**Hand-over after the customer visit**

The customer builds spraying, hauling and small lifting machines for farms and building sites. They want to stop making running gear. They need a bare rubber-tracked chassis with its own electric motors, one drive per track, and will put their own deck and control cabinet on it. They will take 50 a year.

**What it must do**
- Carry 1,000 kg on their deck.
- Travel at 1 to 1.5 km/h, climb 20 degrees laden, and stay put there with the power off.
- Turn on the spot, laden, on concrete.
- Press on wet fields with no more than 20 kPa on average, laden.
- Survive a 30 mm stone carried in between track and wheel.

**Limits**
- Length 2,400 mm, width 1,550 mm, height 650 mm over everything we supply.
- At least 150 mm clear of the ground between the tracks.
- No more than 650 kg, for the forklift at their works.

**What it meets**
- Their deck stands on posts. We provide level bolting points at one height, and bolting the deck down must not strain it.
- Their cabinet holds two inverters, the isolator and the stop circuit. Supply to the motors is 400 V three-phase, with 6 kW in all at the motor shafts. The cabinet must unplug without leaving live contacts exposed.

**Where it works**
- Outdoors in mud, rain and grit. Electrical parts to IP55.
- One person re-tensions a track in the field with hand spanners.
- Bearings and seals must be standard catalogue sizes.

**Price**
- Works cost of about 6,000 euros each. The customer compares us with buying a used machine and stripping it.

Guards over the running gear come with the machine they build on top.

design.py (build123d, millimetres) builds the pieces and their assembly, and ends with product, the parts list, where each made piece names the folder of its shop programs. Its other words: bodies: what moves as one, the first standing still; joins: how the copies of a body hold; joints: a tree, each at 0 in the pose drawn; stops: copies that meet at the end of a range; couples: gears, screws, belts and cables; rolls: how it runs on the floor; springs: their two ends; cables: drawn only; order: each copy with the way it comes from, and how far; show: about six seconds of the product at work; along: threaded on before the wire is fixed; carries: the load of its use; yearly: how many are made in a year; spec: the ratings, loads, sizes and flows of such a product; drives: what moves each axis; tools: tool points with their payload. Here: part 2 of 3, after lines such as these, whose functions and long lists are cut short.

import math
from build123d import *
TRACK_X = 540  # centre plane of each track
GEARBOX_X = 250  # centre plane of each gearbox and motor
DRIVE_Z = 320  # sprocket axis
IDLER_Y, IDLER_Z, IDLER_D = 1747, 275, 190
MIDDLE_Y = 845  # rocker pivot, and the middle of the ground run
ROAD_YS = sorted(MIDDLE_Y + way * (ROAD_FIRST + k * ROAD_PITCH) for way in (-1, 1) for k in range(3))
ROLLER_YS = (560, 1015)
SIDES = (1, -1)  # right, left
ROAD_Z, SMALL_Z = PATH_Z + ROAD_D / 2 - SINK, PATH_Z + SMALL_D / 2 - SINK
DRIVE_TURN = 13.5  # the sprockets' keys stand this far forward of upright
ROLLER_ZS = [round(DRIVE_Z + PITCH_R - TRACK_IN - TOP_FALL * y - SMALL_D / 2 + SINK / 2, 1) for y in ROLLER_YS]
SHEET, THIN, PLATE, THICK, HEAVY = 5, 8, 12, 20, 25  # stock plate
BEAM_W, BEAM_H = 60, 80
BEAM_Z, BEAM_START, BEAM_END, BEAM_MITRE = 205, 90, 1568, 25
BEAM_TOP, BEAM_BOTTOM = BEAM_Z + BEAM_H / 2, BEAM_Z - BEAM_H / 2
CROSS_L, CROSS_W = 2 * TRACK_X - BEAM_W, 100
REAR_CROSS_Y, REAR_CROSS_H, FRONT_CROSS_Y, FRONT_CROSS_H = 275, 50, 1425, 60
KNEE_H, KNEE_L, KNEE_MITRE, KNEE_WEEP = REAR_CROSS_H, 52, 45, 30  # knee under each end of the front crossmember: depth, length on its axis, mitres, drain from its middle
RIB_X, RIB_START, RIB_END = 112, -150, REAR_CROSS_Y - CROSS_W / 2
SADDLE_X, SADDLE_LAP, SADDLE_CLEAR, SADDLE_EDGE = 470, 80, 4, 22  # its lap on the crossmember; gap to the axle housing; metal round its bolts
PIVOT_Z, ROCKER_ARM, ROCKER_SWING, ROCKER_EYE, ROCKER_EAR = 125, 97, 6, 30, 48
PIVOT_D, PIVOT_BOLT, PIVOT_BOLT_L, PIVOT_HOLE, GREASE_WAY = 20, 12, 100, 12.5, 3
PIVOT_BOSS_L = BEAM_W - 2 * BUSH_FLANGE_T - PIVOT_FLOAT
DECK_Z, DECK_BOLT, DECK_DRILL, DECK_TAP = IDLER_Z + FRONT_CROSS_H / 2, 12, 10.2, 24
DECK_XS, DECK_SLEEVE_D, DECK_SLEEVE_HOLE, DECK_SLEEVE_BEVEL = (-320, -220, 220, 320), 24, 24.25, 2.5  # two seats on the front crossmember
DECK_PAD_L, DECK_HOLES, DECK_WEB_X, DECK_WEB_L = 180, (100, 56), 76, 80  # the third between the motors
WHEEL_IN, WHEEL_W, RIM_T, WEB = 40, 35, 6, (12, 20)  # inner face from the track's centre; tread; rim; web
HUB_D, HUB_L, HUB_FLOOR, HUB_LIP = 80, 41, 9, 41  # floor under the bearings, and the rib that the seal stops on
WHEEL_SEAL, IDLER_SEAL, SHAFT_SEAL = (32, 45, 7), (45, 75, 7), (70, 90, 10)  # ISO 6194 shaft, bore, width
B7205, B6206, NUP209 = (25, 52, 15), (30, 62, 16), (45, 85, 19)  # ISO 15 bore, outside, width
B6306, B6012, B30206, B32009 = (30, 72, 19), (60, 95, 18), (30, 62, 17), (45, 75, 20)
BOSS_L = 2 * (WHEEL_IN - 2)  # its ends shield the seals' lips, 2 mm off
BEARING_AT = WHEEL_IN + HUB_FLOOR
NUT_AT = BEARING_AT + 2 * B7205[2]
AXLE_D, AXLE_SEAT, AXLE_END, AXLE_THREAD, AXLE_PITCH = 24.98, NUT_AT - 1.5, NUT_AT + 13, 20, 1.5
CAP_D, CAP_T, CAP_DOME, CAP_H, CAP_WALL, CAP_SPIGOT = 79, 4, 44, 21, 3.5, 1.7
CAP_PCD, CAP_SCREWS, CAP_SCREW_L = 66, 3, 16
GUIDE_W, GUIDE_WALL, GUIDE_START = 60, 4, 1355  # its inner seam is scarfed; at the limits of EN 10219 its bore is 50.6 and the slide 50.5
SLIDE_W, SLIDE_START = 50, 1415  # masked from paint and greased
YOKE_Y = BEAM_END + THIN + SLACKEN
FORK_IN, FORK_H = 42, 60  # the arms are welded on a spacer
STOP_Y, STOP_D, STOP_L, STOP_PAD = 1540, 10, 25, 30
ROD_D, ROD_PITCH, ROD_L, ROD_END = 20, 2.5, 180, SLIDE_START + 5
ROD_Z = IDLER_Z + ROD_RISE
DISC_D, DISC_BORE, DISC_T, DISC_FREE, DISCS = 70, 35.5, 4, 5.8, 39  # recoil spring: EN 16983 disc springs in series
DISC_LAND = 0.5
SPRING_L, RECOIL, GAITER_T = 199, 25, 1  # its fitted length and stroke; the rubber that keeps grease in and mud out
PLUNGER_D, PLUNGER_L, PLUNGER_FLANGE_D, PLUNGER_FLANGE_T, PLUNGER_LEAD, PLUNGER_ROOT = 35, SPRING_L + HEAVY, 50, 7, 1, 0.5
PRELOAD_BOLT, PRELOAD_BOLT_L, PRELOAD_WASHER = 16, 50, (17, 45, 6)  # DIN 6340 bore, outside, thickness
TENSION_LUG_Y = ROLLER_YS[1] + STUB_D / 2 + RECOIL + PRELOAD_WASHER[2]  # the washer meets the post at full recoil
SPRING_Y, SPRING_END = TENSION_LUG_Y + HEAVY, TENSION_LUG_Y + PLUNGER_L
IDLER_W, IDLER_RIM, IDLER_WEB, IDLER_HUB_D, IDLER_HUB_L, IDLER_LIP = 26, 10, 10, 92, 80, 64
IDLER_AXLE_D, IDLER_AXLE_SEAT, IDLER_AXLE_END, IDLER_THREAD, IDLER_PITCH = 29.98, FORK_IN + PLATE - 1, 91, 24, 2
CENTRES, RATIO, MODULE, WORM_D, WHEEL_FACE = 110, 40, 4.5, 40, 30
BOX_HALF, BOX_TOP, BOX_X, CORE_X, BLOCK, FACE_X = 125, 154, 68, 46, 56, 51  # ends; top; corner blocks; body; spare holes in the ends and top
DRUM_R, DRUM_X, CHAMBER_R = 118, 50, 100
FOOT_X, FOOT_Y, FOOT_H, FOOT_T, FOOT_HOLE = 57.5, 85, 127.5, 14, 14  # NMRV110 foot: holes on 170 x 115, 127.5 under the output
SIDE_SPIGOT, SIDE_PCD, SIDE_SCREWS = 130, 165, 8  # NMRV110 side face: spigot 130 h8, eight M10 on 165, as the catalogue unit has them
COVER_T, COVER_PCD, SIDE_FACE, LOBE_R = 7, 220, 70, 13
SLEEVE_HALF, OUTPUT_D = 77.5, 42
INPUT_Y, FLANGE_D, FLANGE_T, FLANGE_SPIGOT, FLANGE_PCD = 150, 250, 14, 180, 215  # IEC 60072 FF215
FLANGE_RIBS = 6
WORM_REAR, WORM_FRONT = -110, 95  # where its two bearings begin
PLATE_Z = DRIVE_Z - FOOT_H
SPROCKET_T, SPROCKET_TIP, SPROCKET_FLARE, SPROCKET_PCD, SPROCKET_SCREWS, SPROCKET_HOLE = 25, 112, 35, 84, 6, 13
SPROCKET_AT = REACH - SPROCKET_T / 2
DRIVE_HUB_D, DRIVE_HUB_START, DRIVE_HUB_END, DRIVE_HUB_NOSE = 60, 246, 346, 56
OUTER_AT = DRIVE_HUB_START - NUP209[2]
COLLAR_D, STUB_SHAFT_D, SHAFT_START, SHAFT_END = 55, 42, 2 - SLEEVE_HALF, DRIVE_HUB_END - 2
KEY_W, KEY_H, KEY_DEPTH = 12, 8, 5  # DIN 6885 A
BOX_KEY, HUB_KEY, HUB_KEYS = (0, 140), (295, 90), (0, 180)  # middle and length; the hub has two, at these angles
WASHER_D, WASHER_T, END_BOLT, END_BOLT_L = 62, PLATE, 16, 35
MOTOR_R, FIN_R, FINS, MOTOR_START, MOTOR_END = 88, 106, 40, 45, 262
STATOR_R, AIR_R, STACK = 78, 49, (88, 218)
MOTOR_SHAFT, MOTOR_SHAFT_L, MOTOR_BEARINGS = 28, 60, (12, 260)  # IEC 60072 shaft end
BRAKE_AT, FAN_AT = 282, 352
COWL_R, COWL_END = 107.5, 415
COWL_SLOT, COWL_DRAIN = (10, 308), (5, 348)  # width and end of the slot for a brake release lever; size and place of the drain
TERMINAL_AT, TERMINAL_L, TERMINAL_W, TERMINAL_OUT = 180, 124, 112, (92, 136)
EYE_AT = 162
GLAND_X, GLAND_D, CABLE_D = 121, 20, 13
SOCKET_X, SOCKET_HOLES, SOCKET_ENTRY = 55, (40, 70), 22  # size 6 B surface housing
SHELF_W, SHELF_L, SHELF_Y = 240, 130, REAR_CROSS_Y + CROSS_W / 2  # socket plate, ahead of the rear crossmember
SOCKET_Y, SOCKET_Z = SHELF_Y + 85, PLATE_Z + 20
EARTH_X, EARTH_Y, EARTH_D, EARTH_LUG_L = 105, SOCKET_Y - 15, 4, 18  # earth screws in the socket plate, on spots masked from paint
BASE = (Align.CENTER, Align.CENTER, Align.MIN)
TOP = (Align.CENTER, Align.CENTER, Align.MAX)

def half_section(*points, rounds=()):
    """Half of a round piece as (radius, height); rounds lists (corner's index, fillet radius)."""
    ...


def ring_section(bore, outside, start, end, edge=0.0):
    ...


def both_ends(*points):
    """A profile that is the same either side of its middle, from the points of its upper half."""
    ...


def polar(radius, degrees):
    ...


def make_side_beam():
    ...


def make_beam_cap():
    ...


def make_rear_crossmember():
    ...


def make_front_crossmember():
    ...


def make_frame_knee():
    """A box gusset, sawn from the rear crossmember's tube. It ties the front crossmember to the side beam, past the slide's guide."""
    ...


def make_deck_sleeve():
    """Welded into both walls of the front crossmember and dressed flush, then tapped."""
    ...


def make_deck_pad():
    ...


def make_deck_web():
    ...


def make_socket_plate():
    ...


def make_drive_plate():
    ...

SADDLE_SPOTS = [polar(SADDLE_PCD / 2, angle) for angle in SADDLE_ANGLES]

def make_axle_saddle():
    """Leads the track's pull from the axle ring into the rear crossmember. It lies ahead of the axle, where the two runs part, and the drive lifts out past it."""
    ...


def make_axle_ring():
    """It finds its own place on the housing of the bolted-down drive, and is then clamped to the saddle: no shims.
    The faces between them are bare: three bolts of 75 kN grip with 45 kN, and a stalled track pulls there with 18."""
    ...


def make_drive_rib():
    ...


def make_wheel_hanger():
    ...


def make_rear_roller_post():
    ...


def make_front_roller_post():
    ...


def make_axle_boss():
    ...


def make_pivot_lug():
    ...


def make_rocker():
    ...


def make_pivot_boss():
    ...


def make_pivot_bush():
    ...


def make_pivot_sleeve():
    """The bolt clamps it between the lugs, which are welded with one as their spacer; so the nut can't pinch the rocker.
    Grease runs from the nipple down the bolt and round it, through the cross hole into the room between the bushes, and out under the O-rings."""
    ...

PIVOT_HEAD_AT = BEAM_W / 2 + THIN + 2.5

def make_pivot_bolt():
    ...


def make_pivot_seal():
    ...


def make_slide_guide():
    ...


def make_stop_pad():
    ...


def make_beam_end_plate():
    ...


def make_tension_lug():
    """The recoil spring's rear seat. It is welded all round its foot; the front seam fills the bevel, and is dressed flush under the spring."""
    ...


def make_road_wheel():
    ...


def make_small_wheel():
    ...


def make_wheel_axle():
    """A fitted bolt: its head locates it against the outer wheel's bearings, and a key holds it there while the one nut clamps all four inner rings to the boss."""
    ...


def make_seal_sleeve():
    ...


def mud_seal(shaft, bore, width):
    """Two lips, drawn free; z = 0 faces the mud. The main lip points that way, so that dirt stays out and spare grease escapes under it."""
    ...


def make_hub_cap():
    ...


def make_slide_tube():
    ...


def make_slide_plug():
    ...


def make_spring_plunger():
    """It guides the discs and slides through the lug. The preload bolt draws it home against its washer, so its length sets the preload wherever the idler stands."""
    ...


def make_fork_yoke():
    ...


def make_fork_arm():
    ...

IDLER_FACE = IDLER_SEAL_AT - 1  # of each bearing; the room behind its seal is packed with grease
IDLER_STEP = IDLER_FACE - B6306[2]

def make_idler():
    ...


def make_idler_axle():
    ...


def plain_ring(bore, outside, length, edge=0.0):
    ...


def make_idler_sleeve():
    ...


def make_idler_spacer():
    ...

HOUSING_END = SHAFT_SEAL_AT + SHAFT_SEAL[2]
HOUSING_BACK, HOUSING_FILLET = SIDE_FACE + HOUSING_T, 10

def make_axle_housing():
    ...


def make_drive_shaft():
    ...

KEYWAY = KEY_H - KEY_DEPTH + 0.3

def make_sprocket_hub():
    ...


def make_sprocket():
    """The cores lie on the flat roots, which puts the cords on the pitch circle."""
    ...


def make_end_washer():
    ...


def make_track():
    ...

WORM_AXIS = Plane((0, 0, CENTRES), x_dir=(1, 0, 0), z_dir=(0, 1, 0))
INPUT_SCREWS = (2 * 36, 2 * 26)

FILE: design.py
def make_gearbox_housing():
    body, block_y, lower, upper = BOX_HALF - 6, BOX_HALF - BLOCK / 2, BLOCK / 2 - FOOT_H, BOX_TOP - BLOCK / 2
    with BuildPart() as housing:
        with Locations([(0, s * block_y, z) for s in SIDES for z in (lower, upper)]):
            Box(2 * BOX_X, BLOCK, BLOCK)
        chamfer(housing.edges(), 2)
        with BuildSketch(Plane.YZ):  # pockets for the nuts; the upper ones are open below
            with Locations([(s * (block_y - 12), lower + 3) for s in SIDES]):
                RectangleRounded(BLOCK - 2, BLOCK - 2 * FOOT_T + 6, 4)
            with Locations([(s * (block_y - 12), upper - FOOT_T) for s in SIDES]):
                RectangleRounded(BLOCK - 2, BLOCK, 4)
        extrude(amount=BOX_X, both=True, mode=Mode.SUBTRACT)
        for x, z in ((FOOT_X, lower), (FACE_X, upper)):
            with Locations([(0, s * block_y, z) for s in SIDES]):
                Box(2 * (x - 9.3), BLOCK - 2, BLOCK - 4)  # each nut lies with a flat against this web
        with BuildSketch(Plane.XZ.offset(-body), Plane.XZ.offset(body - BLOCK + 10)):  # shoulders of the feet
            with Locations((0, BLOCK - FOOT_H)):
                Trapezoid(2 * BOX_X - 4, 9, 22, align=(Align.CENTER, Align.MIN))
        extrude(amount=BLOCK - 10)
        with BuildSketch(Plane.YZ):  # body between the blocks
            Rectangle(2 * body, 2 * (FOOT_H - BLOCK + 2))
            with Locations((0, (BOX_TOP - BOX_HALF) / 2 - 2)):
                Rectangle(2 * (BOX_HALF - BLOCK + 1), BOX_TOP + BOX_HALF - 10)
            with Locations((0, BOX_TOP - BLOCK + 2)):
                Rectangle(2 * body, BLOCK, align=(Align.CENTER, Align.MAX))
        extrude(amount=CORE_X, both=True)
        with Locations([(0, 0, z) for z in range(-58, 60, 12)]):  # cooling ribs on both ends
            Box(2 * CORE_X + 4, 2 * body + 7, 5)
        Box(2, 2 * body + 8, 2 * (BOX_HALF - BLOCK))  # the mould's seam runs down between them
        with Locations([(0, 0, z) for z in range(108, 146, 11)]):  # ribs along the worm
            Box(2 * CORE_X + 16, 2 * (BOX_HALF - BLOCK + 3), 4)
        with Locations([(0, y, BOX_TOP - 8) for y in range(-56, 57, 14)]):
            Box(2 * CORE_X, 5, 10)
        with Locations(Plane.YZ):
            Cylinder(DRUM_R, 2 * DRUM_X)
        with BuildSketch(WORM_AXIS.offset(-BOX_HALF), WORM_AXIS.offset(BOX_HALF - 30)):  # bosses of the worm's bearings
            Circle(47)
            with Locations((0, CENTRES - BOX_TOP + 4)):
                Rectangle(100, 20, align=(Align.CENTER, Align.MAX), mode=Mode.SUBTRACT)
        extrude(amount=30)
        with Locations(Plane.YZ.offset(DRUM_X), Plane.YZ.offset(-BOX_X)):  # seats of the covers
            Cylinder(DRUM_R + 1, BOX_X - DRUM_X, align=BASE, mode=Mode.SUBTRACT)
        with Locations(Plane.YZ):
            Hole(CHAMBER_R)
        with Locations(WORM_AXIS):
            Hole(B30206[1] / 2)
        with Locations(WORM_AXIS.offset(BOX_HALF)):
            Hole(B32009[1] / 2, BOX_HALF - WORM_FRONT + 2)
            with GridLocations(*INPUT_SCREWS, 2, 2):
                Hole(4, 14)
        with Locations(WORM_AXIS.offset(WORM_REAR)):
            Cylinder(32.5, 2.1, align=TOP, mode=Mode.SUBTRACT)
        for face in (Plane.YZ.offset(DRUM_X), Plane.ZY.offset(DRUM_X)):
            with Locations(face), PolarLocations(COVER_PCD / 2, 8, 22.5):
                Hole(4, 16)
        for x, z in ((FOOT_X, FOOT_T / 2 - FOOT_H), (FACE_X, BOX_TOP - FOOT_T / 2)):  # fixing holes in all four faces
            with Locations((0, 0, z)), GridLocations(2 * x, 2 * FOOT_Y, 2, 2):
                Cylinder(FOOT_HOLE / 2, FOOT_T + 2, mode=Mode.SUBTRACT)
        with Locations([(x, s * (BOX_HALF - FOOT_T / 2), z) for x in (-FACE_X, FACE_X) for s in SIDES for z in (-FOOT_Y - 3, CENTRES + 9)]):
            Cylinder(6, FOOT_T + 2, rotation=(90, 0, 0), mode=Mode.SUBTRACT)
        with Locations((0, -FOOT_Y, BOX_TOP), (0, FOOT_Y, BOX_TOP)):  # filler and breather
            Hole(8, 16)
        with Locations((0, 0, -BOX_HALF)):  # drain
            Cylinder(8, 2 * (BOX_HALF - CHAMBER_R) + 2, mode=Mode.SUBTRACT)
    return housing.part


def make_gearbox_cover():
    seat, seal, back = B6012[1] / 2, 40, DRUM_X - B6012[2]
    with BuildPart() as cover:
        revolve(half_section((seal, SIDE_FACE + 5), (seal + 5, SIDE_FACE + 5), (seal + 7, SIDE_FACE - 4), (SIDE_SPIGOT / 2 - 9, SIDE_FACE - 4), (SIDE_SPIGOT / 2 - 7, SIDE_FACE + 5),
                             (SIDE_SPIGOT / 2 - 1, SIDE_FACE + 5), (SIDE_SPIGOT / 2, SIDE_FACE + 4), (SIDE_SPIGOT / 2, DRUM_X + COVER_T), (DRUM_R - 2, DRUM_X + COVER_T),
                             (DRUM_R, DRUM_X + COVER_T - 2), (DRUM_R, DRUM_X), (CHAMBER_R, DRUM_X), (CHAMBER_R, DRUM_X - 6), (72, DRUM_X - 6), (70, DRUM_X + 4), (seat + 10, DRUM_X + 4), (seat + 8, back),
                             (seat, back), (seat, DRUM_X), (seal, DRUM_X)), Axis.Z)
        with BuildSketch(Plane.XY.offset(DRUM_X + COVER_T)) as face:  # the machined face, with a blended lobe at each hole
            Circle(SIDE_PCD / 2 + 2)
            with PolarLocations(SIDE_PCD / 2, SIDE_SCREWS):
                Circle(LOBE_R)
            fillet([v for v in face.vertices() if math.hypot(v.X, v.Y) < SIDE_PCD / 2 + 3], 16)
            Circle(SIDE_SPIGOT / 2 - 1, mode=Mode.SUBTRACT)
        extrude(amount=SIDE_FACE - DRUM_X - COVER_T)
        with Locations((0, 0, SIDE_FACE)), PolarLocations(SIDE_PCD / 2, SIDE_SCREWS):
            CounterSinkHole(5, 6, 18, 90)  # M10
        with PolarLocations(COVER_PCD / 2, 8, 22.5):
            Hole(4.5)
    return cover.part


def make_input_flange():
    back, r = INPUT_Y - FLANGE_T, FLANGE_D / 2
    with BuildPart() as flange:
        revolve(half_section((31, BOX_HALF - 10), (B32009[1] / 2, BOX_HALF - 10), (B32009[1] / 2, BOX_HALF), (62, BOX_HALF), (86, back - 3), (88, back), (r, back), (r, INPUT_Y),
                             (FLANGE_SPIGOT / 2, INPUT_Y), (FLANGE_SPIGOT / 2, INPUT_Y - 5), (31, INPUT_Y - 5), rounds=[(6, 4)]), Axis.Z)
        with BuildSketch(Plane.XZ):
            Polygon((60, BOX_HALF + 0.5), (82, BOX_HALF + 0.5), (r - 9, back - 3), (r - 7, back + 1), (60, back + 1), align=None)
        rib = extrude(amount=3, both=True, mode=Mode.PRIVATE)
        with PolarLocations(0, FLANGE_RIBS, 30):
            add(rib)
        with Locations((0, 0, INPUT_Y)), PolarLocations(r, 2):  # notches to lever the motor off
            Box(16, 14, 5, align=TOP, mode=Mode.SUBTRACT)
        with PolarLocations(FLANGE_PCD / 2, 4, 45):
            Hole(7)
        with Locations((0, 0, INPUT_Y - 5)), GridLocations(*INPUT_SCREWS, 2, 2):
            CounterBoreHole(4.5, 7.5, 10)
    return flange.part


def make_worm():
    lead, tip, root = math.pi * MODULE, WORM_D / 2 + MODULE, WORM_D / 2 - 1.2 * MODULE
    flank = lambda r: lead / 4 + 0.2 + (r - WORM_D / 2) * math.tan(math.radians(20))
    rear, end = WORM_REAR + B30206[2], INPUT_Y - 2
    with BuildPart() as worm:
        revolve(half_section((0, WORM_REAR), (15, WORM_REAR), (15, rear), (19, rear), (19, -58), (root - 0.2, -56), (root - 0.2, -38), (tip, -32), (tip, 32), (root - 0.2, 38), (root - 0.2, 56), (19, 58),
                             (19, 72), (26, 76), (26, WORM_FRONT), (22.5, WORM_FRONT), (22.5, end), (MOTOR_SHAFT / 2, end), (MOTOR_SHAFT / 2, INPUT_Y - MOTOR_SHAFT_L - 2), (0, INPUT_Y - MOTOR_SHAFT_L - 2)), Axis.Z)
        groove = sweep(half_section((root, -flank(root)), (tip + 1, -flank(tip + 1)), (tip + 1, flank(tip + 1)), (root, flank(root))), Edge.make_helix(lead, lead, WORM_D / 2), is_frenet=True, mode=Mode.PRIVATE)
        for k in range(-4, 3):
            with Locations((0, 0, (k + 0.5) * lead)):
                add(groove, mode=Mode.SUBTRACT)
        with Locations((0, 0, end)):
            Box(MOTOR_SHAFT / 2 + 3.3, 8, MOTOR_SHAFT_L - 2, align=(Align.MIN, Align.CENTER, Align.MAX), mode=Mode.SUBTRACT)
    return worm.part


RIM_BORE = 140


def make_worm_wheel():
    r, alpha = RATIO * MODULE / 2, math.radians(20)
    involute = lambda a: math.tan(a) - a
    half = lambda q: math.degrees((math.pi * MODULE / 4 - 0.2) / r + involute(alpha) - involute(math.acos(r * math.cos(alpha) / q)))
    radii = (r - 1.18 * MODULE, r - 1, r + MODULE)
    tooth = [(q, -half(q)) for q in radii] + [(q, half(q)) for q in reversed(radii)]
    twist = math.degrees(WHEEL_FACE / 2 * MODULE / WORM_D / r)
    with BuildPart() as wheel:
        for way in (-1, 1):
            with BuildSketch(Plane.XY.offset(way * WHEEL_FACE / 2)):
                Polygon(*[polar(q, a + way * twist + k * 360 / RATIO) for k in range(RATIO) for q, a in tooth], align=None)
        loft(ruled=True)
        Hole(RIM_BORE / 2)
    return wheel.part


def make_output_sleeve():
    step = DRUM_X - B6012[2]
    with BuildPart() as sleeve:
        revolve(half_section(*both_ends((RIM_BORE / 2, WHEEL_FACE / 2), (RIM_BORE / 2 - 8, WHEEL_FACE / 2), (RIM_BORE / 2 - 10, 8), (38, 8), (35, step), (B6012[0] / 2, step), (B6012[0] / 2, SLEEVE_HALF - 2.5),
                                        (B6012[0] / 2 - 2.5, SLEEVE_HALF), (OUTPUT_D / 2 + 0.8, SLEEVE_HALF), (OUTPUT_D / 2, SLEEVE_HALF - 0.8))), Axis.Z)
        Box(OUTPUT_D / 2 + KEYWAY, KEY_W, 2 * SLEEVE_HALF, align=(Align.MIN, Align.CENTER, Align.CENTER), mode=Mode.SUBTRACT)
    return sleeve.part


def lip_seal(bore, outside, width):
    """Drawn free: its lip stands 1 mm inside the shaft's face, and its rubber case is 0.3 over the bore."""
    a, b = bore / 2, outside / 2 + 0.15
    with BuildPart() as seal:
        revolve(half_section((b, 0), (b, width), (a + 1, width), (a - 1, 2.5), (a + 1, 1), (a + 3, 1), (a + 3, width - 2), (b - 2, width - 2), (b - 2, 0)), Axis.Z)
    return seal.part


def make_worm_end_cap():
    r = B30206[1] / 2
    with BuildPart() as cap:
        revolve(half_section((0, 0), (r - 1, 0), (r, 1), (r, 8), (r - 2, 8), (r - 2, 2), (0, 2)), Axis.Z)
    return cap.part


def make_oil_plug():
    with BuildPart() as plug:
        Cylinder(8, 10, align=TOP)
        with BuildSketch():
            RegularPolygon(4, 6, major_radius=False)
        extrude(amount=-6, mode=Mode.SUBTRACT)
    return plug.part


def make_breather():
    with BuildPart() as plug:
        Cylinder(8, 10, align=TOP)
        with BuildSketch():
            RegularPolygon(11, 6, major_radius=False)
        extrude(amount=5)
        Cylinder(7, 9, align=BASE)
        Hole(1)
    return plug.part


# ---- Brake motor (bought): z back from the flange face, terminal box toward +x, lifting eye toward -y
TIE_R = 93


def make_motor_flange():
    seat, at = B6206[1] / 2, MOTOR_BEARINGS[0]
    with BuildPart() as shield:
        revolve(half_section((16, 2), (FLANGE_SPIGOT / 2 - 8, 2), (FLANGE_SPIGOT / 2 - 8, -4), (FLANGE_SPIGOT / 2, -4), (FLANGE_SPIGOT / 2, 0), (FLANGE_D / 2, 0), (FLANGE_D / 2, FLANGE_T), (MOTOR_R - 6, FLANGE_T),
                             (MOTOR_R, MOTOR_START), (STATOR_R, MOTOR_START), (STATOR_R - 6, at), (seat + 8, at), (seat + 7, at + B6206[2]), (seat, at + B6206[2]), (seat, at), (26, at), (26, at - 3), (16, at - 3),
                             rounds=[(6, 3), (7, 4)]), Axis.Z)
        with PolarLocations(FLANGE_PCD / 2, 4, 45):
            Hole(7.25)
        with Locations((0, 0, MOTOR_START)), PolarLocations(TIE_R - 1, 4):
            Cylinder(9, 12, align=TOP)
            with Locations((0, 0, -12)):
                Cylinder(6, 5, align=TOP)
    return shield.part


def make_motor_frame():
    length, (foot, lid) = MOTOR_END - MOTOR_START, TERMINAL_OUT
    with BuildPart() as frame:
        with BuildSketch(Plane.XZ):
            Polygon((MOTOR_R - 2, MOTOR_START + 4), (FIN_R - 8, MOTOR_START + 6), (FIN_R, MOTOR_START + 22), (FIN_R, MOTOR_END), (MOTOR_R - 2, MOTOR_END), align=None)
        fin = extrude(amount=1.75, both=True, mode=Mode.PRIVATE)
        with Locations((0, 0, MOTOR_START)):
            Cylinder(MOTOR_R, length, align=BASE)
        with PolarLocations(0, FINS, 180 / FINS):
            add(fin)
        with Locations((0, 0, MOTOR_START + 6)), PolarLocations(FIN_R - 10, 2, 135, 180):  # rails for the feet
            Box(20, 18, length - 10, align=BASE)
        with Locations((foot, 0, TERMINAL_AT)):  # seat of the terminal box
            Box(30, TERMINAL_W + 4, TERMINAL_L + 4, align=(Align.MIN, Align.CENTER, Align.CENTER), mode=Mode.SUBTRACT)
            Box(30, TERMINAL_W - 4, TERMINAL_L - 4, align=(Align.MAX, Align.CENTER, Align.CENTER))
        with Locations(Plane.XZ.offset(FIN_R - 4)), Locations((0, EYE_AT)):
            Cylinder(12, 20, align=TOP)
            Cylinder(12, 6, align=BASE, mode=Mode.SUBTRACT)
            Hole(4, 15)
        Hole(STATOR_R)
        with Locations(Plane.YZ.offset(foot)), Locations((0, STACK[1] + 12)):  # way for the winding's leads
            Hole(8, 25)
    return frame.part


def stator_slots():
    with BuildSketch(Plane.XY.offset(STACK[0])) as slots:
        with PolarLocations(AIR_R + 10, 36):
            Rectangle(16, 4.5)
    return slots.sketch


def make_motor_stator():
    with BuildPart() as stator:
        revolve(ring_section(2 * AIR_R + 0.8, 2 * STATOR_R, *STACK), Axis.Z)
        extrude(stator_slots(), STACK[1] - STACK[0], mode=Mode.SUBTRACT)
    return stator.part


def make_motor_winding():
    with BuildPart() as winding:
        extrude(stator_slots(), STACK[1] - STACK[0])
        for face, way in zip(STACK, (-1, 1)):
            revolve(half_section((AIR_R + 1.5, face), (AIR_R + 21, face), (AIR_R + 23, face + way * 32), (AIR_R + 3, face + way * 32), rounds=[(2, 8), (3, 8)]), Axis.Z)
    return winding.part


def make_motor_rotor():
    (front, rear), (low, high), r = MOTOR_BEARINGS, STACK, MOTOR_SHAFT / 2
    with BuildPart() as rotor:
        revolve(half_section((0, -MOTOR_SHAFT_L), (r - 1, -MOTOR_SHAFT_L), (r, 1 - MOTOR_SHAFT_L), (r, 0), (15, 0), (15, front + B6206[2]), (19, front + B6206[2]), (19, low), (32, low), (33, low - 12), (AIR_R - 2, low - 12),
                             (AIR_R, low), (AIR_R, high), (AIR_R - 2, high + 12), (33, high + 12), (32, high), (19, high), (19, rear), (15, rear), (15, BRAKE_AT), (12.5, BRAKE_AT), (12.5, FAN_AT + 34), (0, FAN_AT + 34)), Axis.Z)
        with BuildSketch(Plane.YZ.offset(r - 4)):  # its fitted key
            with Locations((0, -MOTOR_SHAFT_L / 2)):
                SlotOverall(50, 8, rotation=90)
        extrude(amount=7)
    return rotor.part


def make_motor_end_shield():
    seat, at = B6206[1] / 2, MOTOR_BEARINGS[1]
    with BuildPart() as shield:
        revolve(half_section((16, BRAKE_AT), (16, at + B6206[2] + 2), (26, at + B6206[2] + 2), (26, at + B6206[2]), (seat, at + B6206[2]), (seat, at), (seat + 7, at), (seat + 8, BRAKE_AT - 10), (STATOR_R - 2, BRAKE_AT - 10),
                             (STATOR_R, MOTOR_END), (MOTOR_R, MOTOR_END), (MOTOR_R - 2, BRAKE_AT)), Axis.Z)
        with Locations((0, 0, MOTOR_END + 10)), PolarLocations((MOTOR_R + FIN_R) / 2 - 2, 4, 45):  # lugs for the cowl
            Box(FIN_R - MOTOR_R + 3.4, 14, 16)
    return shield.part


def make_brake_disc():
    with BuildPart() as disc:
        revolve(half_section((12.5, 0.3), (58, 0.3), (58, 10), (22, 10), (22, 22), (12.5, 22)), Axis.Z)
    return disc.part


def make_motor_brake():
    with BuildPart() as brake:
        revolve(half_section((25, 10.3), (74, 10.3), (74, 18), (72, 18), (72, 19), (74, 19), (74, 56), (25, 56)), Axis.Z)  # armature and magnet body
        with PolarLocations(66, 3, 60):
            Cylinder(5.5, 62, align=BASE)
    return brake.part


def make_motor_fan():
    with BuildPart() as fan:
        revolve(half_section((12.5, 0), (78, 0), (78, 3), (20, 3), (20, 32), (12.5, 32)), Axis.Z)
        with PolarLocations(56, 9):
            Box(74, 3, 30, align=BASE)
    return fan.part


def make_motor_cowl():
    start, r, t = MOTOR_END - 2, COWL_R, 1.4
    with BuildPart() as cowl:
        revolve(half_section((r, start), (r, COWL_END - 40), (r - 14, COWL_END), (0, COWL_END), (0, COWL_END - t), (r - 15, COWL_END - t), (r - t, COWL_END - 40), (r - t, start),
                             rounds=[(1, 40), (2, 10), (5, 10 - t), (6, 40 - t)]), Axis.Z)
        with BuildSketch(Plane.XY.offset(COWL_END)):  # air inlet
            for radius, count in ((24, 6), (38, 10), (52, 14), (66, 18), (80, 22)):
                with PolarLocations(radius, count):
                    SlotOverall(18, 8, rotation=90)
        extrude(amount=-t, mode=Mode.SUBTRACT)
        with BuildSketch(Plane.YZ.offset(-r - 1)):
            with Locations((0, start)):
                SlotOverall(2 * (COWL_SLOT[1] - start), COWL_SLOT[0], rotation=90)
        extrude(amount=t + 2, mode=Mode.SUBTRACT)
        with Locations(Plane((*polar(r, 105), COWL_DRAIN[1]), z_dir=(*polar(1, 105), 0))):
            Hole(COWL_DRAIN[0] / 2, t + 1)
        with Locations((0, 0, MOTOR_END + 10)), PolarLocations(r + 0.5, 4, 45):  # heads of its screws
            Cylinder(4.5, 3, rotation=(0, 90, 0))
    return cowl.part


BOX_FACE = Plane((0, 0, TERMINAL_AT), x_dir=(0, 1, 0), z_dir=(1, 0, 0))
BRAKE_LEAD = polar(FIN_R - 3, 18)  # between two fins


def make_terminal_box():
    foot, lid = TERMINAL_OUT
    with BuildPart() as box:
        with BuildSketch(BOX_FACE.offset(foot)):
            RectangleRounded(TERMINAL_W, TERMINAL_L, 8)
        extrude(amount=lid - foot)
        with BuildSketch(BOX_FACE.offset(foot + 3)):
            RectangleRounded(TERMINAL_W - 8, TERMINAL_L - 8, 4)
            with GridLocations(TERMINAL_W - 16, TERMINAL_L - 16, 2, 2):
                Circle(6.5, mode=Mode.SUBTRACT)
        extrude(amount=lid - foot, mode=Mode.SUBTRACT)
        with Locations((GLAND_X, 0, TERMINAL_AT + TERMINAL_L / 2)):
            Hole(GLAND_D / 2, 5)
        with Locations((*BRAKE_LEAD, TERMINAL_AT + TERMINAL_L / 2)):
            Hole(2.5, 5)  # way for the brake's lead
        with Locations(Plane.YZ.offset(foot + 3)), Locations((0, STACK[1] + 12)):
            Hole(8, 3)
    return box.part


def make_terminal_lid():
    with BuildPart() as lid:
        with BuildSketch(BOX_FACE.offset(TERMINAL_OUT[1])):
            RectangleRounded(TERMINAL_W + 2, TERMINAL_L + 2, 9)
        extrude(amount=12)
        fillet(lid.faces().sort_by(Axis.X)[-1].edges(), 5)
        with BuildSketch(BOX_FACE.offset(TERMINAL_OUT[1])):
            RectangleRounded(TERMINAL_W - 12, TERMINAL_L - 30, 4)
        extrude(amount=9, mode=Mode.SUBTRACT)
        with Locations(BOX_FACE.offset(TERMINAL_OUT[1] + 12)), GridLocations(TERMINAL_W - 20, TERMINAL_L - 20, 2, 2):
            Cylinder(4, 5)  # heads of its screws
    return lid.part


def make_terminal_board():
    with BuildPart() as board:
        with Locations(BOX_FACE.offset(TERMINAL_OUT[0] + 3)):
            Box(64, 40, 12, align=BASE)
            with GridLocations(22, 20, 3, 2):
                Cylinder(2.5, 28, align=BASE)
                Cylinder(4.5, 19, align=BASE)
    return board.part


def make_brake_rectifier():
    with BuildPart() as rectifier:
        with Locations(BOX_FACE.offset(TERMINAL_OUT[0] + 3)), Locations((0, -41)):
            Box(56, 24, 18, align=BASE)
            with GridLocations(12, 1, 4, 1):
                Cylinder(3, 22, align=BASE)
    return rectifier.part


def make_lifting_eye():
    with BuildPart() as eye:
        Cylinder(4, 13, align=TOP)
        Cone(10, 6, 6, align=BASE)
        with Locations(Plane.YZ), Locations((0, 20)):
            Torus(13, 3.5)
    return eye.part


def make_rating_plate():
    with BuildPart() as plate:
        revolve(ring_section(2 * FIN_R + 0.04, 2 * FIN_R + 1.6, 138, 212), Axis.Z, 23)
    return plate.part


def cable_gland(cable):
    with BuildPart() as gland:
        revolve(half_section((cable / 2, -6), (GLAND_D / 2, -6), (GLAND_D / 2, 9), (11.5, 9), (11.5, 21), (8.5, 27), (cable / 2, 27)), Axis.Z)
        with BuildSketch(Plane.XY, Plane.XY.offset(10)):
            RegularPolygon(12, 6, major_radius=False, rotation=30)
            Circle(8, mode=Mode.SUBTRACT)
        extrude(amount=5)
    return gland.part


# ---- Inlets for the controller's cables (bought): the pins are on the chassis, and the live cable ends in the finger-safe female half
SOCKET_L, SOCKET_W, SOCKET_H, INSERT = 60, 43, 54, (27, 34)
PIN_D, PIN_L, PIN_SEAT, PILOT_LAG, SHROUD_H = 2.5, 26, 14, 2, 14  # the last two pins are the pilots, which lie deeper and part first
PIN_COLLAR = (4.5, 8)  # which the insert holds
SOCKET_COVER_H, COVER_LEVER = 20, (16, 3)  # the cover's height on the housing's rim; width and thickness of its lever
PIN_FEET = [(x, 6 * row, SOCKET_H + 12 - SHROUD_H - PIN_SEAT - PILOT_LAG * (row == 2)) for row in range(-2, 3) for x in (-5.5, 5.5)]


def make_socket_housing():
    with BuildPart() as housing:
        with BuildSketch():
            RectangleRounded(SOCKET_HOLES[0] + 12, SOCKET_HOLES[1] + 12, 5)
        extrude(amount=5)
        with BuildSketch():
            RectangleRounded(SOCKET_W, SOCKET_L, 5)
        extrude(amount=SOCKET_H)
        with Locations((0, 0, SOCKET_H - 12)):  # pins of the latch
            Cylinder(2.5, SOCKET_W + 10, rotation=(0, 90, 0))
        with Locations((0, 0, 4)):
            Box(SOCKET_W - 8, SOCKET_L - 10, SOCKET_H, align=BASE, mode=Mode.SUBTRACT)
        with GridLocations(*SOCKET_HOLES, 2, 2):
            Hole(2.75)
        with Locations([Plane((0, way * SOCKET_L / 2, SOCKET_ENTRY), z_dir=(0, way, 0)) for way in SIDES]):
            Hole(GLAND_D / 2, 6)
    return housing.part


def make_socket_insert():
    with BuildPart() as insert:
        with Locations((0, 0, SOCKET_H - 18)):
            Box(SOCKET_W - 8, SOCKET_L - 10, 16, align=BASE)
            Box(*INSERT, 30, align=BASE)
            Box(*INSERT, 22, align=TOP)  # screw terminals
        with Locations((0, 0, SOCKET_H + 12)):  # shroud round the pins
            Box(INSERT[0] - 3, INSERT[1] - 3, SHROUD_H, align=TOP, mode=Mode.SUBTRACT)
            with Locations((INSERT[0] / 2 - 2, 8)):
                Box(2, 3, SHROUD_H, align=TOP)  # key
        with Locations(PIN_FEET):
            add(make_socket_pin(), mode=Mode.SUBTRACT)
    return insert.part


def make_socket_cover():
    """It closes the housing while the plug is drawn; its lever hooks under the pins of the latch."""
    top, (width, t) = SOCKET_H + SOCKET_COVER_H, COVER_LEVER
    with BuildPart() as cover:
        with BuildSketch(Plane.XY.offset(SOCKET_H)):
            RectangleRounded(SOCKET_W, SOCKET_L, 5)
        extrude(amount=SOCKET_COVER_H)
        with Locations((0, 0, SOCKET_H)):
            Box(SOCKET_W - 8, SOCKET_L - 10, SOCKET_COVER_H - 4, align=BASE, mode=Mode.SUBTRACT)
        with BuildSketch(Plane.XZ):
            with Locations((0, top + t)):
                Rectangle(SOCKET_W + 1 + 2 * t, SOCKET_COVER_H + 18 + t, align=(Align.CENTER, Align.MAX))
            with Locations((0, top - 1)):
                Rectangle(SOCKET_W + 1, SOCKET_COVER_H + 18, align=(Align.CENTER, Align.MAX), mode=Mode.SUBTRACT)
        extrude(amount=width / 2, both=True)
        with Locations((0, 0, SOCKET_H - 12)):  # the hooks are open to one side
            Cylinder(2.5, SOCKET_W + 10, rotation=(0, 90, 0), mode=Mode.SUBTRACT)
            Box(SOCKET_W + 10, width, 5, align=(Align.CENTER, Align.MIN, Align.CENTER), mode=Mode.SUBTRACT)
    return cover.part


def make_socket_pin():
    r, (collar, length) = PIN_D / 2, PIN_COLLAR
    with BuildPart() as pin:
        revolve(half_section((0, 0), (collar / 2, 0), (collar / 2, length), (r, length), (r, PIN_L - 1), (r - 0.6, PIN_L), (0, PIN_L)), Axis.Z)
    return pin.part


def make_earth_lug():
    with BuildPart() as lug:
        with BuildSketch():
            Circle(5)
            Rectangle(EARTH_LUG_L - 7, 5, align=(Align.MIN, Align.CENTER))
            Circle(2.65, mode=Mode.SUBTRACT)
        extrude(amount=1)
        with Locations(Plane((EARTH_LUG_L, 0, 2.8), z_dir=(1, 0, 0))):
            Cylinder(2.6, 9, align=TOP)  # crimped barrel
    return lug.part


# ---- Standard parts
def hexagon(flats, height):
    with BuildPart() as head:
        with BuildSketch():
            RegularPolygon(flats / 2, 6, major_radius=False)
        extrude(amount=height)
        corner, bevel = flats * 0.6, flats * 0.08
        revolve(half_section((0, 0), (flats / 2, 0), (corner, bevel), (corner, height - bevel), (flats / 2, height), (0, height)), Axis.Z, mode=Mode.INTERSECT)
    return head.part


HEX = {6: (10, 4, 5.2), 10: (16, 6.4, 8.4), 12: (18, 7.5, 10.8), 16: (24, 10, 14.8), 20: (30, 12.5, 18), 24: (36, 15, 21.5)}  # across flats, bolt head, nut
SOCKET_HEAD = {5: (8.5, 4), 8: (13, 6), 10: (16, 8), 12: (18, 10), 16: (24, 14)}  # head, key


def hex_bolt(d, length):
    with BuildPart() as bolt:
        add(hexagon(*HEX[d][:2]))
        Cylinder(d / 2, length, align=TOP)
    return bolt.part


def cap_screw(d, length):
    head, key = SOCKET_HEAD[d]
    with BuildPart() as screw:
        Cylinder(head / 2, d, align=BASE)
        Cylinder(d / 2, length, align=TOP)
        with BuildSketch(Plane.XY.offset(d)):
            RegularPolygon(key / 2, 6, major_radius=False)
        extrude(amount=-0.55 * d, mode=Mode.SUBTRACT)
    return screw.part


def hex_nut(d, height=None, collar=0.0):
    flats, _, full = HEX[d]
    with BuildPart() as nut:
        add(hexagon(flats, height or full))
        if collar:
            with Locations((0, 0, full)):
                Cone(0.47 * flats, 0.4 * flats, collar, align=BASE)
        Hole(d / 2)
    return nut.part


def make_flange_nut():
    with BuildPart() as nut:
        add(hexagon(HEX[12][0], 12))
        revolve(half_section((0, 0), (13, 0), (13, 1.8), (8, 3.8), (0, 3.8)), Axis.Z)
        Hole(6)
    return nut.part


def make_axle_nut():
    with BuildPart() as nut:
        revolve(ring_section(AXLE_THREAD, 32, 0, 10, 0.5), Axis.Z)
        with PolarLocations(16, 4):
            Box(4, 4, 20, mode=Mode.SUBTRACT)
    return nut.part


def make_tension_rod():
    with BuildPart() as rod:
        Cylinder(ROD_D / 2, ROD_L, align=TOP)
    return rod.part


def make_recoil_spring():
    """As fitted; the first disc stands on its outer rim."""
    bore, rim, pitch = DISC_BORE / 2, DISC_D / 2, SPRING_L / DISCS
    cone = pitch - DISC_T
    with BuildPart() as stack:
        with BuildSketch(Plane.XZ):
            with Locations((bore, 0)):
                Rectangle(rim - bore, SPRING_L, align=Align.MIN)
            with Locations([(0, k * pitch) for k in range(0, DISCS + 1, 2)]):
                Polygon((bore, cone), (bore, -cone), (rim - DISC_LAND, 0), align=None, mode=Mode.SUBTRACT)
            with Locations([(0, k * pitch) for k in range(1, DISCS + 1, 2)]):
                Polygon((rim, -cone), (rim, cone), (bore + DISC_LAND, 0), align=None, mode=Mode.SUBTRACT)
        revolve(axis=Axis.Z)
    return stack.part


def make_spring_gaiter():
    return plain_ring(DISC_D, DISC_D + 2 * GAITER_T, SPRING_L)


def make_grease_nipple():
    with BuildPart() as nipple:
        revolve(half_section((0, -5), (3, -5), (3, 0), (2.2, 0), (2.2, 5), (3.25, 6.5), (3.25, 7.5), (2, 9.5), (0, 9.5)), Axis.Z)
        with BuildSketch():
            RegularPolygon(3.5, 6, major_radius=False)
        extrude(amount=3)
    return nipple.part


def bearing_rings(size):
    """Inner ring, and outer ring with its balls and seals."""
    bore, outside, width = size
    between = bore + 0.32 * (outside - bore)
    return plain_ring(bore, between, width), plain_ring(between + 0.4, outside, width)


def taper_rings(size, rise):
    """Cone with its rollers, and cup; the cone widens toward +z if rise is 1."""
    bore, outside, width = size
    low, high = ((bore + outside) / 4 + 3 - way * rise * 2 for way in (1, -1))
    with BuildPart() as cone:
        revolve(half_section((bore / 2, 0), (low, 0), (high, width), (bore / 2, width)), Axis.Z)
    with BuildPart() as cup:
        revolve(half_section((low + 0.1, 0), (outside / 2, 0), (outside / 2, width), (high + 0.1, width)), Axis.Z)
    return cone.part, cup.part


def parallel_key(length):
    with BuildPart() as key:
        with BuildSketch(Plane.YZ):
            SlotOverall(length, KEY_W, rotation=90)
        extrude(amount=KEY_H)
    return key.part


def circlip(groove, inside, thickness):
    with BuildPart() as clip:
        with BuildSketch():
            Circle(groove / 2)
            with Locations((1.5, 0)):
                Circle(inside / 2, mode=Mode.SUBTRACT)
            with Locations((inside / 2, -9), (inside / 2, 9)):
                Circle(4.5)
                Circle(1.5, mode=Mode.SUBTRACT)
            with Locations((groove / 2, 0)):
                Rectangle(24, 10, mode=Mode.SUBTRACT)
            Circle(groove / 2, mode=Mode.INTERSECT)
        extrude(amount=thickness)
    return clip.part


# ---- Places
X, Y, Z = Vector(1, 0, 0), Vector(0, 1, 0), Vector(0, 0, 1)


def place(at, z_dir, x_dir):
    return Plane(at, x_dir=x_dir, z_dir=z_dir).location


def out(distance):
    return Location((0, 0, distance))


def back(distance):
    """As out, but facing the other way."""
    return Location((0, 0, distance), (180, 0, 0))


def around(pcd, count, start=0):
    return [Location((*polar(pcd / 2, start + k * 360 / count), 0)) for k in range(count)]

def flat(at, thickness, along=Y):
    """A plate that stands lengthwise, centred on at, with its own y up."""
    normal = along.cross(Z)
    return place(Vector(at) - normal * thickness / 2, normal, along)


def across(at, thickness):
    """A plate that stands across the machine, from at forward, with its own y up."""
    return place(Vector(at) + Y * thickness, -Y, X)


# Stations as (side, y, z, kind); each has a wheel either side of the beam
STATIONS = ([(s, y, ROAD_Z, "road") for s in SIDES for y in ROAD_YS] + [(s, MIDDLE_Y + way * ROCKER_ARM, SMALL_Z, "rocker") for s in SIDES for way in (-1, 1)]
            + [(s, y, z, "top") for s in SIDES for y, z in zip(ROLLER_YS, ROLLER_ZS)])
AXLES = [place((s * TRACK_X, y, z), X * s, Z) for s, y, z, _ in STATIONS]
WHEELS = [place((s * TRACK_X, y, z), X * s * way, Z) for s, y, z, _ in STATIONS for way in (1, -1)]
ROAD_WHEELS = 4 * len(ROAD_YS)
CAPS = [wheel * out(WHEEL_IN + HUB_L) for wheel in WHEELS]
KNEES = [place((s * CROSS_L / 2, FRONT_CROSS_Y, BEAM_TOP), Z.rotate(Axis.Y, s * KNEE_MITRE), Y * -s) * out(-KNEE_L / 2) for s in SIDES]
PIVOTS = [place((s * TRACK_X, MIDDLE_Y, PIVOT_Z), X * s, Z) for s in SIDES]
IDLERS = [place((s * TRACK_X, IDLER_Y, IDLER_Z), X * s, Z) for s in SIDES]
IDLER_ENDS = [idler * turn for idler in IDLERS for turn in (out(0), back(0))]
RODS = [place((s * TRACK_X, 0, ROD_Z), Y, -X) for s in SIDES]
BOXES = [Location((s * GEARBOX_X, 0, DRIVE_Z)) for s in SIDES]
BOX_SIDES = [place((s * GEARBOX_X, 0, DRIVE_Z), X * s * way, Z) for s in SIDES for way in (1, -1)]
OUTPUTS = BOX_SIDES[::2]
SHAFTS = [place((s * GEARBOX_X, 0, DRIVE_Z), X * s, (0, *polar(1, 90 - DRIVE_TURN))) for s in SIDES]
WORMS = [place((s * GEARBOX_X, 0, DRIVE_Z + CENTRES), Y, -Z) for s in SIDES]
INPUTS = [box * WORM_AXIS.location for box in BOXES]
ROTORS = [worm * out(INPUT_Y) for worm in WORMS]
MOTORS = [place((s * GEARBOX_X, INPUT_Y, DRIVE_Z + CENTRES), Y, X * -s) for s in SIDES]  # one is turned over, so that both terminal boxes face inboard
FEET = [Location((s * GEARBOX_X + x, y, PLATE_Z)) for s in SIDES for x in (-FOOT_X, FOOT_X) for y in (-FOOT_Y, FOOT_Y)]
FLANGE_BOLTS = [box * hole for box in INPUTS for hole in around(FLANGE_PCD, 4, 45)]
SADDLE_BOLTS = [place((s * (SADDLE_X + PLATE / 2), y, DRIVE_Z + z), X * s, Z) for s in SIDES for y, z in SADDLE_SPOTS]
SOCKETS = [Location((s * SOCKET_X, SOCKET_Y, SOCKET_Z)) for s in SIDES]
EARTHS = [place((s * EARTH_X, EARTH_Y, SOCKET_Z), Z, -Y) for s in SIDES]
NIPPLES = [cap * out(CAP_H) for cap in CAPS] + [pivot * out(PIVOT_HEAD_AT + HEX[PIVOT_BOLT][1]) for pivot in PIVOTS]

if __name__ == "__main__":
    side_beam, drive_plate, drive_rib, hanger, boss = make_side_beam(), make_drive_plate(), make_drive_rib(), make_wheel_hanger(), make_axle_boss()
    rear_post, front_post, guide, end_plate, tension_lug = make_rear_roller_post(), make_front_roller_post(), make_slide_guide(), make_beam_end_plate(), make_tension_lug()
    pivot_lug, rocker, pivot_boss, bush, pivot_sleeve = make_pivot_lug(), make_rocker(), make_pivot_boss(), make_pivot_bush(), make_pivot_sleeve()
    saddle, stop_pad, wheel_seal, flange_nut = make_axle_saddle(), make_stop_pad(), mud_seal(*WHEEL_SEAL), make_flange_nut()
    beam_cap, deck_sleeve, deck_web, axle_ring, pivot_bolt, pivot_seal = make_beam_cap(), make_deck_sleeve(), make_deck_web(), make_axle_ring(), make_pivot_bolt(), make_pivot_seal()
    knee = make_frame_knee()
    seal_sleeve, idler_seal, shaft_seal, socket_pin = make_seal_sleeve(), mud_seal(*IDLER_SEAL), mud_seal(*SHAFT_SEAL), make_socket_pin()
    earth_gland, earth_lug, earth_washer = cable_gland(EARTH_D), make_earth_lug(), plain_ring(5.3, 10, 1)
    road_wheel, small_wheel, axle, axle_nut, hub_cap, nipple = make_road_wheel(), make_small_wheel(), make_wheel_axle(), make_axle_nut(), make_hub_cap(), make_grease_nipple()
    slide, plug, yoke, arm, rod = make_slide_tube(), make_slide_plug(), make_fork_yoke(), make_fork_arm(), make_tension_rod()
    recoil_spring, gaiter, plunger, preload_washer, preload_bolt = make_recoil_spring(), make_spring_gaiter(), make_spring_plunger(), plain_ring(*PRELOAD_WASHER), cap_screw(PRELOAD_BOLT, PRELOAD_BOLT_L)
    idler, idler_axle, idler_sleeve, idler_spacer = make_idler(), make_idler_axle(), make_idler_sleeve(), make_idler_spacer()
    housing, shaft, hub, sprocket, end_washer, track = make_axle_housing(), make_drive_shaft(), make_sprocket_hub(), make_sprocket(), make_end_washer(), make_track()
    gear_housing, cover, input_flange, worm, worm_wheel, sleeve = make_gearbox_housing(), make_gearbox_cover(), make_input_flange(), make_worm(), make_worm_wheel(), make_output_sleeve()
    end_cap, oil_plug, breather, output_seal, input_seal, worm_clip = make_worm_end_cap(), make_oil_plug(), make_breather(), lip_seal(B6012[0], 80, 8), lip_seal(B32009[0], 62, 8), circlip(65, 54, 2)
    motor_flange, motor_frame, stator, winding, rotor, shield = make_motor_flange(), make_motor_frame(), make_motor_stator(), make_motor_winding(), make_motor_rotor(), make_motor_end_shield()
    brake, brake_disc, fan, cowl, eye, rating_plate = make_motor_brake(), make_brake_disc(), make_motor_fan(), make_motor_cowl(), make_lifting_eye(), make_rating_plate()
    terminal_box, lid, board, rectifier, gland = make_terminal_box(), make_terminal_lid(), make_terminal_board(), make_brake_rectifier(), cable_gland(CABLE_D)
    socket, insert, socket_cover, box_key, hub_key = make_socket_housing(), make_socket_insert(), make_socket_cover(), parallel_key(BOX_KEY[1]), parallel_key(HUB_KEY[1])
    r7205, r6206, r6306, r209, r6012 = (bearing_rings(size) for size in (B7205, B6206, B6306, NUP209, B6012))
    r30206, r32009 = taper_rings(B30206, 1), taper_rings(B32009, -1)
    m6x16, m10x25, m12x45, m16x35 = hex_bolt(6, CAP_SCREW_L), hex_bolt(STOP_D, STOP_L), hex_bolt(12, 45), hex_bolt(END_BOLT, END_BOLT_L)
    cap5x8, cap5, cap8, cap10, cap12 = cap_screw(5, 8), cap_screw(5, 12), cap_screw(8, 20), cap_screw(10, 30), cap_screw(12, 40)
    nut12, nut20, thin20, nut24 = hex_nut(12, collar=3.6), hex_nut(ROD_D), hex_nut(ROD_D, 10), hex_nut(IDLER_THREAD, collar=7.2)
    washer12, washer16, washer24 = plain_ring(13, 24, 2.5), plain_ring(17, 30, 3), plain_ring(25, 44, 4)
    wheel_bearings = [wheel * out(BEARING_AT + k * B7205[2]) for wheel in WHEELS for k in (0, 1)]
    shaft_bearings = [output * out(OUTER_AT) for output in OUTPUTS]
    motor_bearings = [motor * out(at) for motor in MOTORS for at in MOTOR_BEARINGS]
    assembly = Compound(children=[
        *[Location((s * TRACK_X, 0, BEAM_Z)) * side_beam for s in SIDES],  # Side beam
        *[place((s * TRACK_X, BEAM_START, BEAM_Z), (0, *polar(1, 180 - BEAM_MITRE)), X) * beam_cap for s in SIDES],  # Beam cap
        Location((0, REAR_CROSS_Y, PLATE_Z + REAR_CROSS_H / 2)) * make_rear_crossmember(),  # Rear crossmember-1
        Location((0, FRONT_CROSS_Y, IDLER_Z)) * make_front_crossmember(),  # Front crossmember-1
        *[at * knee for at in KNEES],  # Frame knee
        *[Location((x, FRONT_CROSS_Y, DECK_Z)) * deck_sleeve for x in DECK_XS],  # Deck sleeve
        *[flat((s * DECK_WEB_X, REAR_CROSS_Y, PLATE_Z + REAR_CROSS_H), PLATE) * deck_web for s in SIDES],  # Deck web
        Location((0, REAR_CROSS_Y, DECK_Z - THICK)) * make_deck_pad(),  # Deck pad-1
        Location((0, SHELF_Y, SOCKET_Z - THIN)) * make_socket_plate(),  # Socket plate-1
        *[Location((s * GEARBOX_X, 0, PLATE_Z - PLATE)) * drive_plate for s in SIDES],  # Drive plate
        *[flat((s * GEARBOX_X + x, RIB_START, PLATE_Z), PLATE) * drive_rib for s in SIDES for x in (-RIB_X, RIB_X)],  # Drive rib
        *[flat((s * SADDLE_X, 0, DRIVE_Z), PLATE) * saddle for s in SIDES],  # Axle saddle
        *[Location((s * TRACK_X, y, ROAD_Z)) * hanger for s in SIDES for y in ROAD_YS],  # Wheel hanger
        *[place((s * TRACK_X, ROLLER_YS[0], ROLLER_ZS[0]), -Z, X * -s) * rear_post for s in SIDES],  # Rear roller post
        *[place((s * TRACK_X, ROLLER_YS[1], ROLLER_ZS[1]), -Z, X * -s) * front_post for s in SIDES],  # Front roller post
        *[at * boss for at in AXLES],  # Axle boss
        *[flat((s * TRACK_X + way * (BEAM_W + THIN) / 2, MIDDLE_Y, PIVOT_Z), THIN) * pivot_lug for s in SIDES for way in SIDES],  # Pivot lug
        *[Location((s * TRACK_X, 0, IDLER_Z)) * guide for s in SIDES],  # Slide guide
        *[Location((s * TRACK_X, STOP_Y, IDLER_Z + GUIDE_W / 2)) * stop_pad for s in SIDES],  # Stop pad
        *[across((s * TRACK_X, BEAM_END, IDLER_Z), THIN) * end_plate for s in SIDES],  # Beam end plate
        *[at * out(TENSION_LUG_Y) * tension_lug for at in RODS],  # Tension lug
        *[flat((s * TRACK_X, MIDDLE_Y, PIVOT_Z), THICK) * rocker for s in SIDES],  # Rocker
        *[at * pivot_boss for at in PIVOTS],  # Pivot boss
        *[at * end * bush for at in PIVOTS for end in (out(PIVOT_BOSS_L / 2), back(-PIVOT_BOSS_L / 2))],  # Pivot bush
        *[at * out(-BEAM_W / 2) * pivot_sleeve for at in PIVOTS],  # Pivot sleeve
        *[at * out(way * (BEAM_W + PIVOT_BOSS_L) / 4) * pivot_seal for at in PIVOTS for way in SIDES],  # Pivot seal
        *[at * out(PIVOT_HEAD_AT) * pivot_bolt for at in PIVOTS],  # Pivot bolt
        *[at * end * washer12 for at in PIVOTS for end in (out(BEAM_W / 2 + THIN), back(-BEAM_W / 2 - THIN))],  # Pivot washer
        *[at * back(-PIVOT_HEAD_AT) * nut12 for at in PIVOTS],  # Pivot nut
        *[at * axle for at in AXLES],  # Wheel axle
        *[at * out(WHEEL_IN) * road_wheel for at in WHEELS[:ROAD_WHEELS]],  # Road wheel
        *[at * out(WHEEL_IN) * small_wheel for at in WHEELS[ROAD_WHEELS:]],  # Small wheel
        *[at * out(WHEEL_IN) * wheel_seal for at in WHEELS],  # Wheel seal
        *[at * out(BOSS_L / 2) * seal_sleeve for at in WHEELS],  # Seal sleeve
        *[at * r7205[0] for at in wheel_bearings],  # Wheel bearing inner
        *[at * r7205[1] for at in wheel_bearings],  # Wheel bearing outer
        *[at * out(NUT_AT) * axle_nut for at in WHEELS[1::2]],  # Axle nut
        *[at * hub_cap for at in CAPS],  # Hub cap
        *[at * out(CAP_T) * hole * m6x16 for at in CAPS for hole in around(CAP_PCD, CAP_SCREWS)],  # Cap screw
        *[at * nipple for at in NIPPLES],  # Grease nipple
        *[Location((s * TRACK_X, 0, IDLER_Z)) * slide for s in SIDES],  # Slide tube
        *[across((s * TRACK_X, SLIDE_START - THICK, IDLER_Z), THICK) * plug for s in SIDES],  # Slide plug
        *[across((s * TRACK_X, YOKE_Y, IDLER_Z), THICK) * yoke for s in SIDES],  # Fork yoke
        *[flat((s * TRACK_X + way * (FORK_IN + PLATE / 2), IDLER_Y, IDLER_Z), PLATE) * arm for s in SIDES for way in SIDES],  # Fork arm
        *[at * out(ROD_END) * rod for at in RODS],  # Tension rod
        *[at * back(SLIDE_START - THICK) * thin20 for at in RODS],  # Jam nut
        *[at * out(SPRING_Y) * recoil_spring for at in RODS],  # Recoil spring
        *[at * out(SPRING_Y) * gaiter for at in RODS],  # Spring gaiter
        *[at * out(TENSION_LUG_Y) * plunger for at in RODS],  # Spring plunger
        *[at * back(TENSION_LUG_Y) * preload_washer for at in RODS],  # Preload washer
        *[at * back(TENSION_LUG_Y - PRELOAD_WASHER[2]) * preload_bolt for at in RODS],  # Preload bolt
        *[at * out(SPRING_END + PLUNGER_FLANGE_T) * nut20 for at in RODS],  # Tension nut
        *[at * out(SPRING_END + PLUNGER_FLANGE_T + HEX[ROD_D][2]) * thin20 for at in RODS],  # Lock nut
        *[Location((s * TRACK_X, STOP_Y, IDLER_Z + GUIDE_W / 2 + PLATE)) * m10x25 for s in SIDES],  # Stop screw
        *[at * idler for at in IDLERS],  # Idler
        *[at * idler_axle for at in IDLERS],  # Idler axle
        *[at * out(-IDLER_STEP) * idler_sleeve for at in IDLERS],  # Idler sleeve
        *[at * out(IDLER_STEP) * r6306[0] for at in IDLER_ENDS],  # Idler bearing inner
        *[at * out(IDLER_STEP) * r6306[1] for at in IDLER_ENDS],  # Idler bearing outer
        *[at * back(IDLER_HUB_L / 2) * idler_seal for at in IDLER_ENDS],  # Idler seal
        *[at * out(IDLER_FACE) * idler_spacer for at in IDLER_ENDS],  # Idler spacer
        *[at * out(FORK_IN + PLATE) * washer24 for at in IDLER_ENDS],  # Idler washer
        *[at * out(FORK_IN + PLATE + 4) * nut24 for at in IDLER_ENDS],  # Idler nut
        *[at * housing for at in OUTPUTS],  # Axle housing
        *[at * back(HOUSING_END) * shaft_seal for at in OUTPUTS],  # Shaft seal
        *[flat((s * (SADDLE_X - (PLATE + THICK) / 2), 0, DRIVE_Z), THICK) * axle_ring for s in SIDES],  # Axle ring
        *[at * washer16 for at in SADDLE_BOLTS],  # Saddle washer
        *[at * out(3) * m16x35 for at in SADDLE_BOLTS],  # Saddle bolt
        *[at * out(HOUSING_BACK) * hole * cap10 for at in OUTPUTS for hole in around(SIDE_PCD, SIDE_SCREWS)],  # Housing screw
        *[at * shaft for at in SHAFTS],  # Drive shaft
        *[at * r209[0] for at in shaft_bearings],  # Shaft bearing inner
        *[at * r209[1] for at in shaft_bearings],  # Shaft bearing outer
        *[at * Location((OUTPUT_D / 2 - KEY_DEPTH, 0, BOX_KEY[0])) * box_key for at in SHAFTS],  # Gearbox key
        *[at * Rot(0, 0, angle) * Location((STUB_SHAFT_D / 2 - KEY_DEPTH, 0, HUB_KEY[0])) * hub_key for at in SHAFTS for angle in HUB_KEYS],  # Hub key
        *[at * hub for at in SHAFTS],  # Sprocket hub
        *[at * out(SPROCKET_AT) * sprocket for at in SHAFTS],  # Sprocket
        *[at * out(SPROCKET_AT + SPROCKET_T) * hole * cap12 for at in SHAFTS for hole in around(SPROCKET_PCD, SPROCKET_SCREWS, 30)],  # Sprocket screw
        *[at * end * end_washer for at in SHAFTS for end in (out(DRIVE_HUB_END), back(-SLEEVE_HALF))],  # End washer
        *[at * end * out(WASHER_T) * m16x35 for at in SHAFTS for end in (out(DRIVE_HUB_END), back(-SLEEVE_HALF))],  # End bolt
        *[Location((s * TRACK_X, 0, 0)) * track for s in SIDES],  # Track
        *[at * gear_housing for at in BOXES],  # Gearbox housing
        *[at * cover for at in BOX_SIDES],  # Gearbox cover
        *[at * out(DRUM_X + COVER_T) * hole * cap8 for at in BOX_SIDES for hole in around(COVER_PCD, 8, 22.5)],  # Cover screw
        *[at * input_flange for at in INPUTS],  # Input flange
        *[at * out(INPUT_Y - 15) * hole * cap8 for at in INPUTS for hole in GridLocations(*INPUT_SCREWS, 2, 2).local_locations],  # Input screw
        *[at * worm for at in WORMS],  # Worm
        *[at * worm_wheel for at in SHAFTS],  # Worm wheel
        *[at * sleeve for at in SHAFTS],  # Output sleeve
        *[at * back(DRUM_X) * r6012[0] for at in BOX_SIDES],  # Output bearing inner
        *[at * back(DRUM_X) * r6012[1] for at in BOX_SIDES],  # Output bearing outer
        *[at * out(SIDE_FACE - 4) * output_seal for at in BOX_SIDES],  # Output seal
        *[at * out(WORM_REAR) * r30206[0] for at in WORMS],  # Worm end bearing cone
        *[at * out(WORM_REAR) * r30206[1] for at in WORMS],  # Worm end bearing cup
        *[at * out(WORM_FRONT) * r32009[0] for at in WORMS],  # Worm input bearing cone
        *[at * out(WORM_FRONT) * r32009[1] for at in WORMS],  # Worm input bearing cup
        *[at * back(WORM_REAR) * worm_clip for at in WORMS],  # Worm circlip
        *[at * out(1 - BOX_HALF) * end_cap for at in WORMS],  # Worm end cap
        *[at * out(INPUT_Y - 15) * input_seal for at in WORMS],  # Input seal
        *[at * spot * oil_plug for at in BOXES for spot in (Location((0, -FOOT_Y, BOX_TOP)), back(3 - BOX_HALF))],  # Oil plug
        *[at * Location((0, FOOT_Y, BOX_TOP)) * breather for at in BOXES],  # Breather
        *[at * back(-PLATE - 2.5) * m12x45 for at in FEET],  # Foot bolt
        *[at * back(-PLATE) * washer12 for at in FEET],  # Foot washer
        *[at * out(FOOT_T) * Rot(0, 0, 30) * nut12 for at in FEET],  # Foot nut
        *[at * back(INPUT_Y - FLANGE_T) * washer12 for at in FLANGE_BOLTS],  # Motor washer
        *[at * back(INPUT_Y - FLANGE_T - 2.5) * m12x45 for at in FLANGE_BOLTS],  # Motor bolt
        *[at * out(INPUT_Y + FLANGE_T) * flange_nut for at in FLANGE_BOLTS],  # Motor nut
        *[at * motor_flange for at in MOTORS],  # Motor flange
        *[at * motor_frame for at in MOTORS],  # Motor frame
        *[at * stator for at in MOTORS],  # Motor stator
        *[at * winding for at in MOTORS],  # Motor winding
        *[at * rotor for at in ROTORS],  # Motor rotor
        *[at * r6206[0] for at in motor_bearings],  # Motor bearing inner
        *[at * r6206[1] for at in motor_bearings],  # Motor bearing outer
        *[at * shield for at in MOTORS],  # Motor end shield
        *[at * out(BRAKE_AT) * brake_disc for at in ROTORS],  # Brake disc
        *[at * out(BRAKE_AT) * brake for at in MOTORS],  # Motor brake
        *[at * out(FAN_AT) * fan for at in ROTORS],  # Motor fan
        *[at * cowl for at in MOTORS],  # Motor cowl
        *[at * terminal_box for at in MOTORS],  # Terminal box
        *[at * lid for at in MOTORS],  # Terminal lid
        *[at * board for at in MOTORS],  # Terminal board
        *[at * rectifier for at in MOTORS],  # Brake rectifier
        *[at * place((0, 4 - FIN_R, EYE_AT), -Y, Z) * Rot(0, 0, 90) * eye for at in MOTORS],  # Lifting eye
        *[at * Rot(0, 0, -57) * rating_plate for at in MOTORS],  # Rating plate
        *[at * Location((GLAND_X, 0, TERMINAL_AT + TERMINAL_L / 2)) * gland for at in MOTORS],  # Motor gland
        *[at * socket for at in SOCKETS],  # Socket housing
        *[at * insert for at in SOCKETS],  # Socket insert
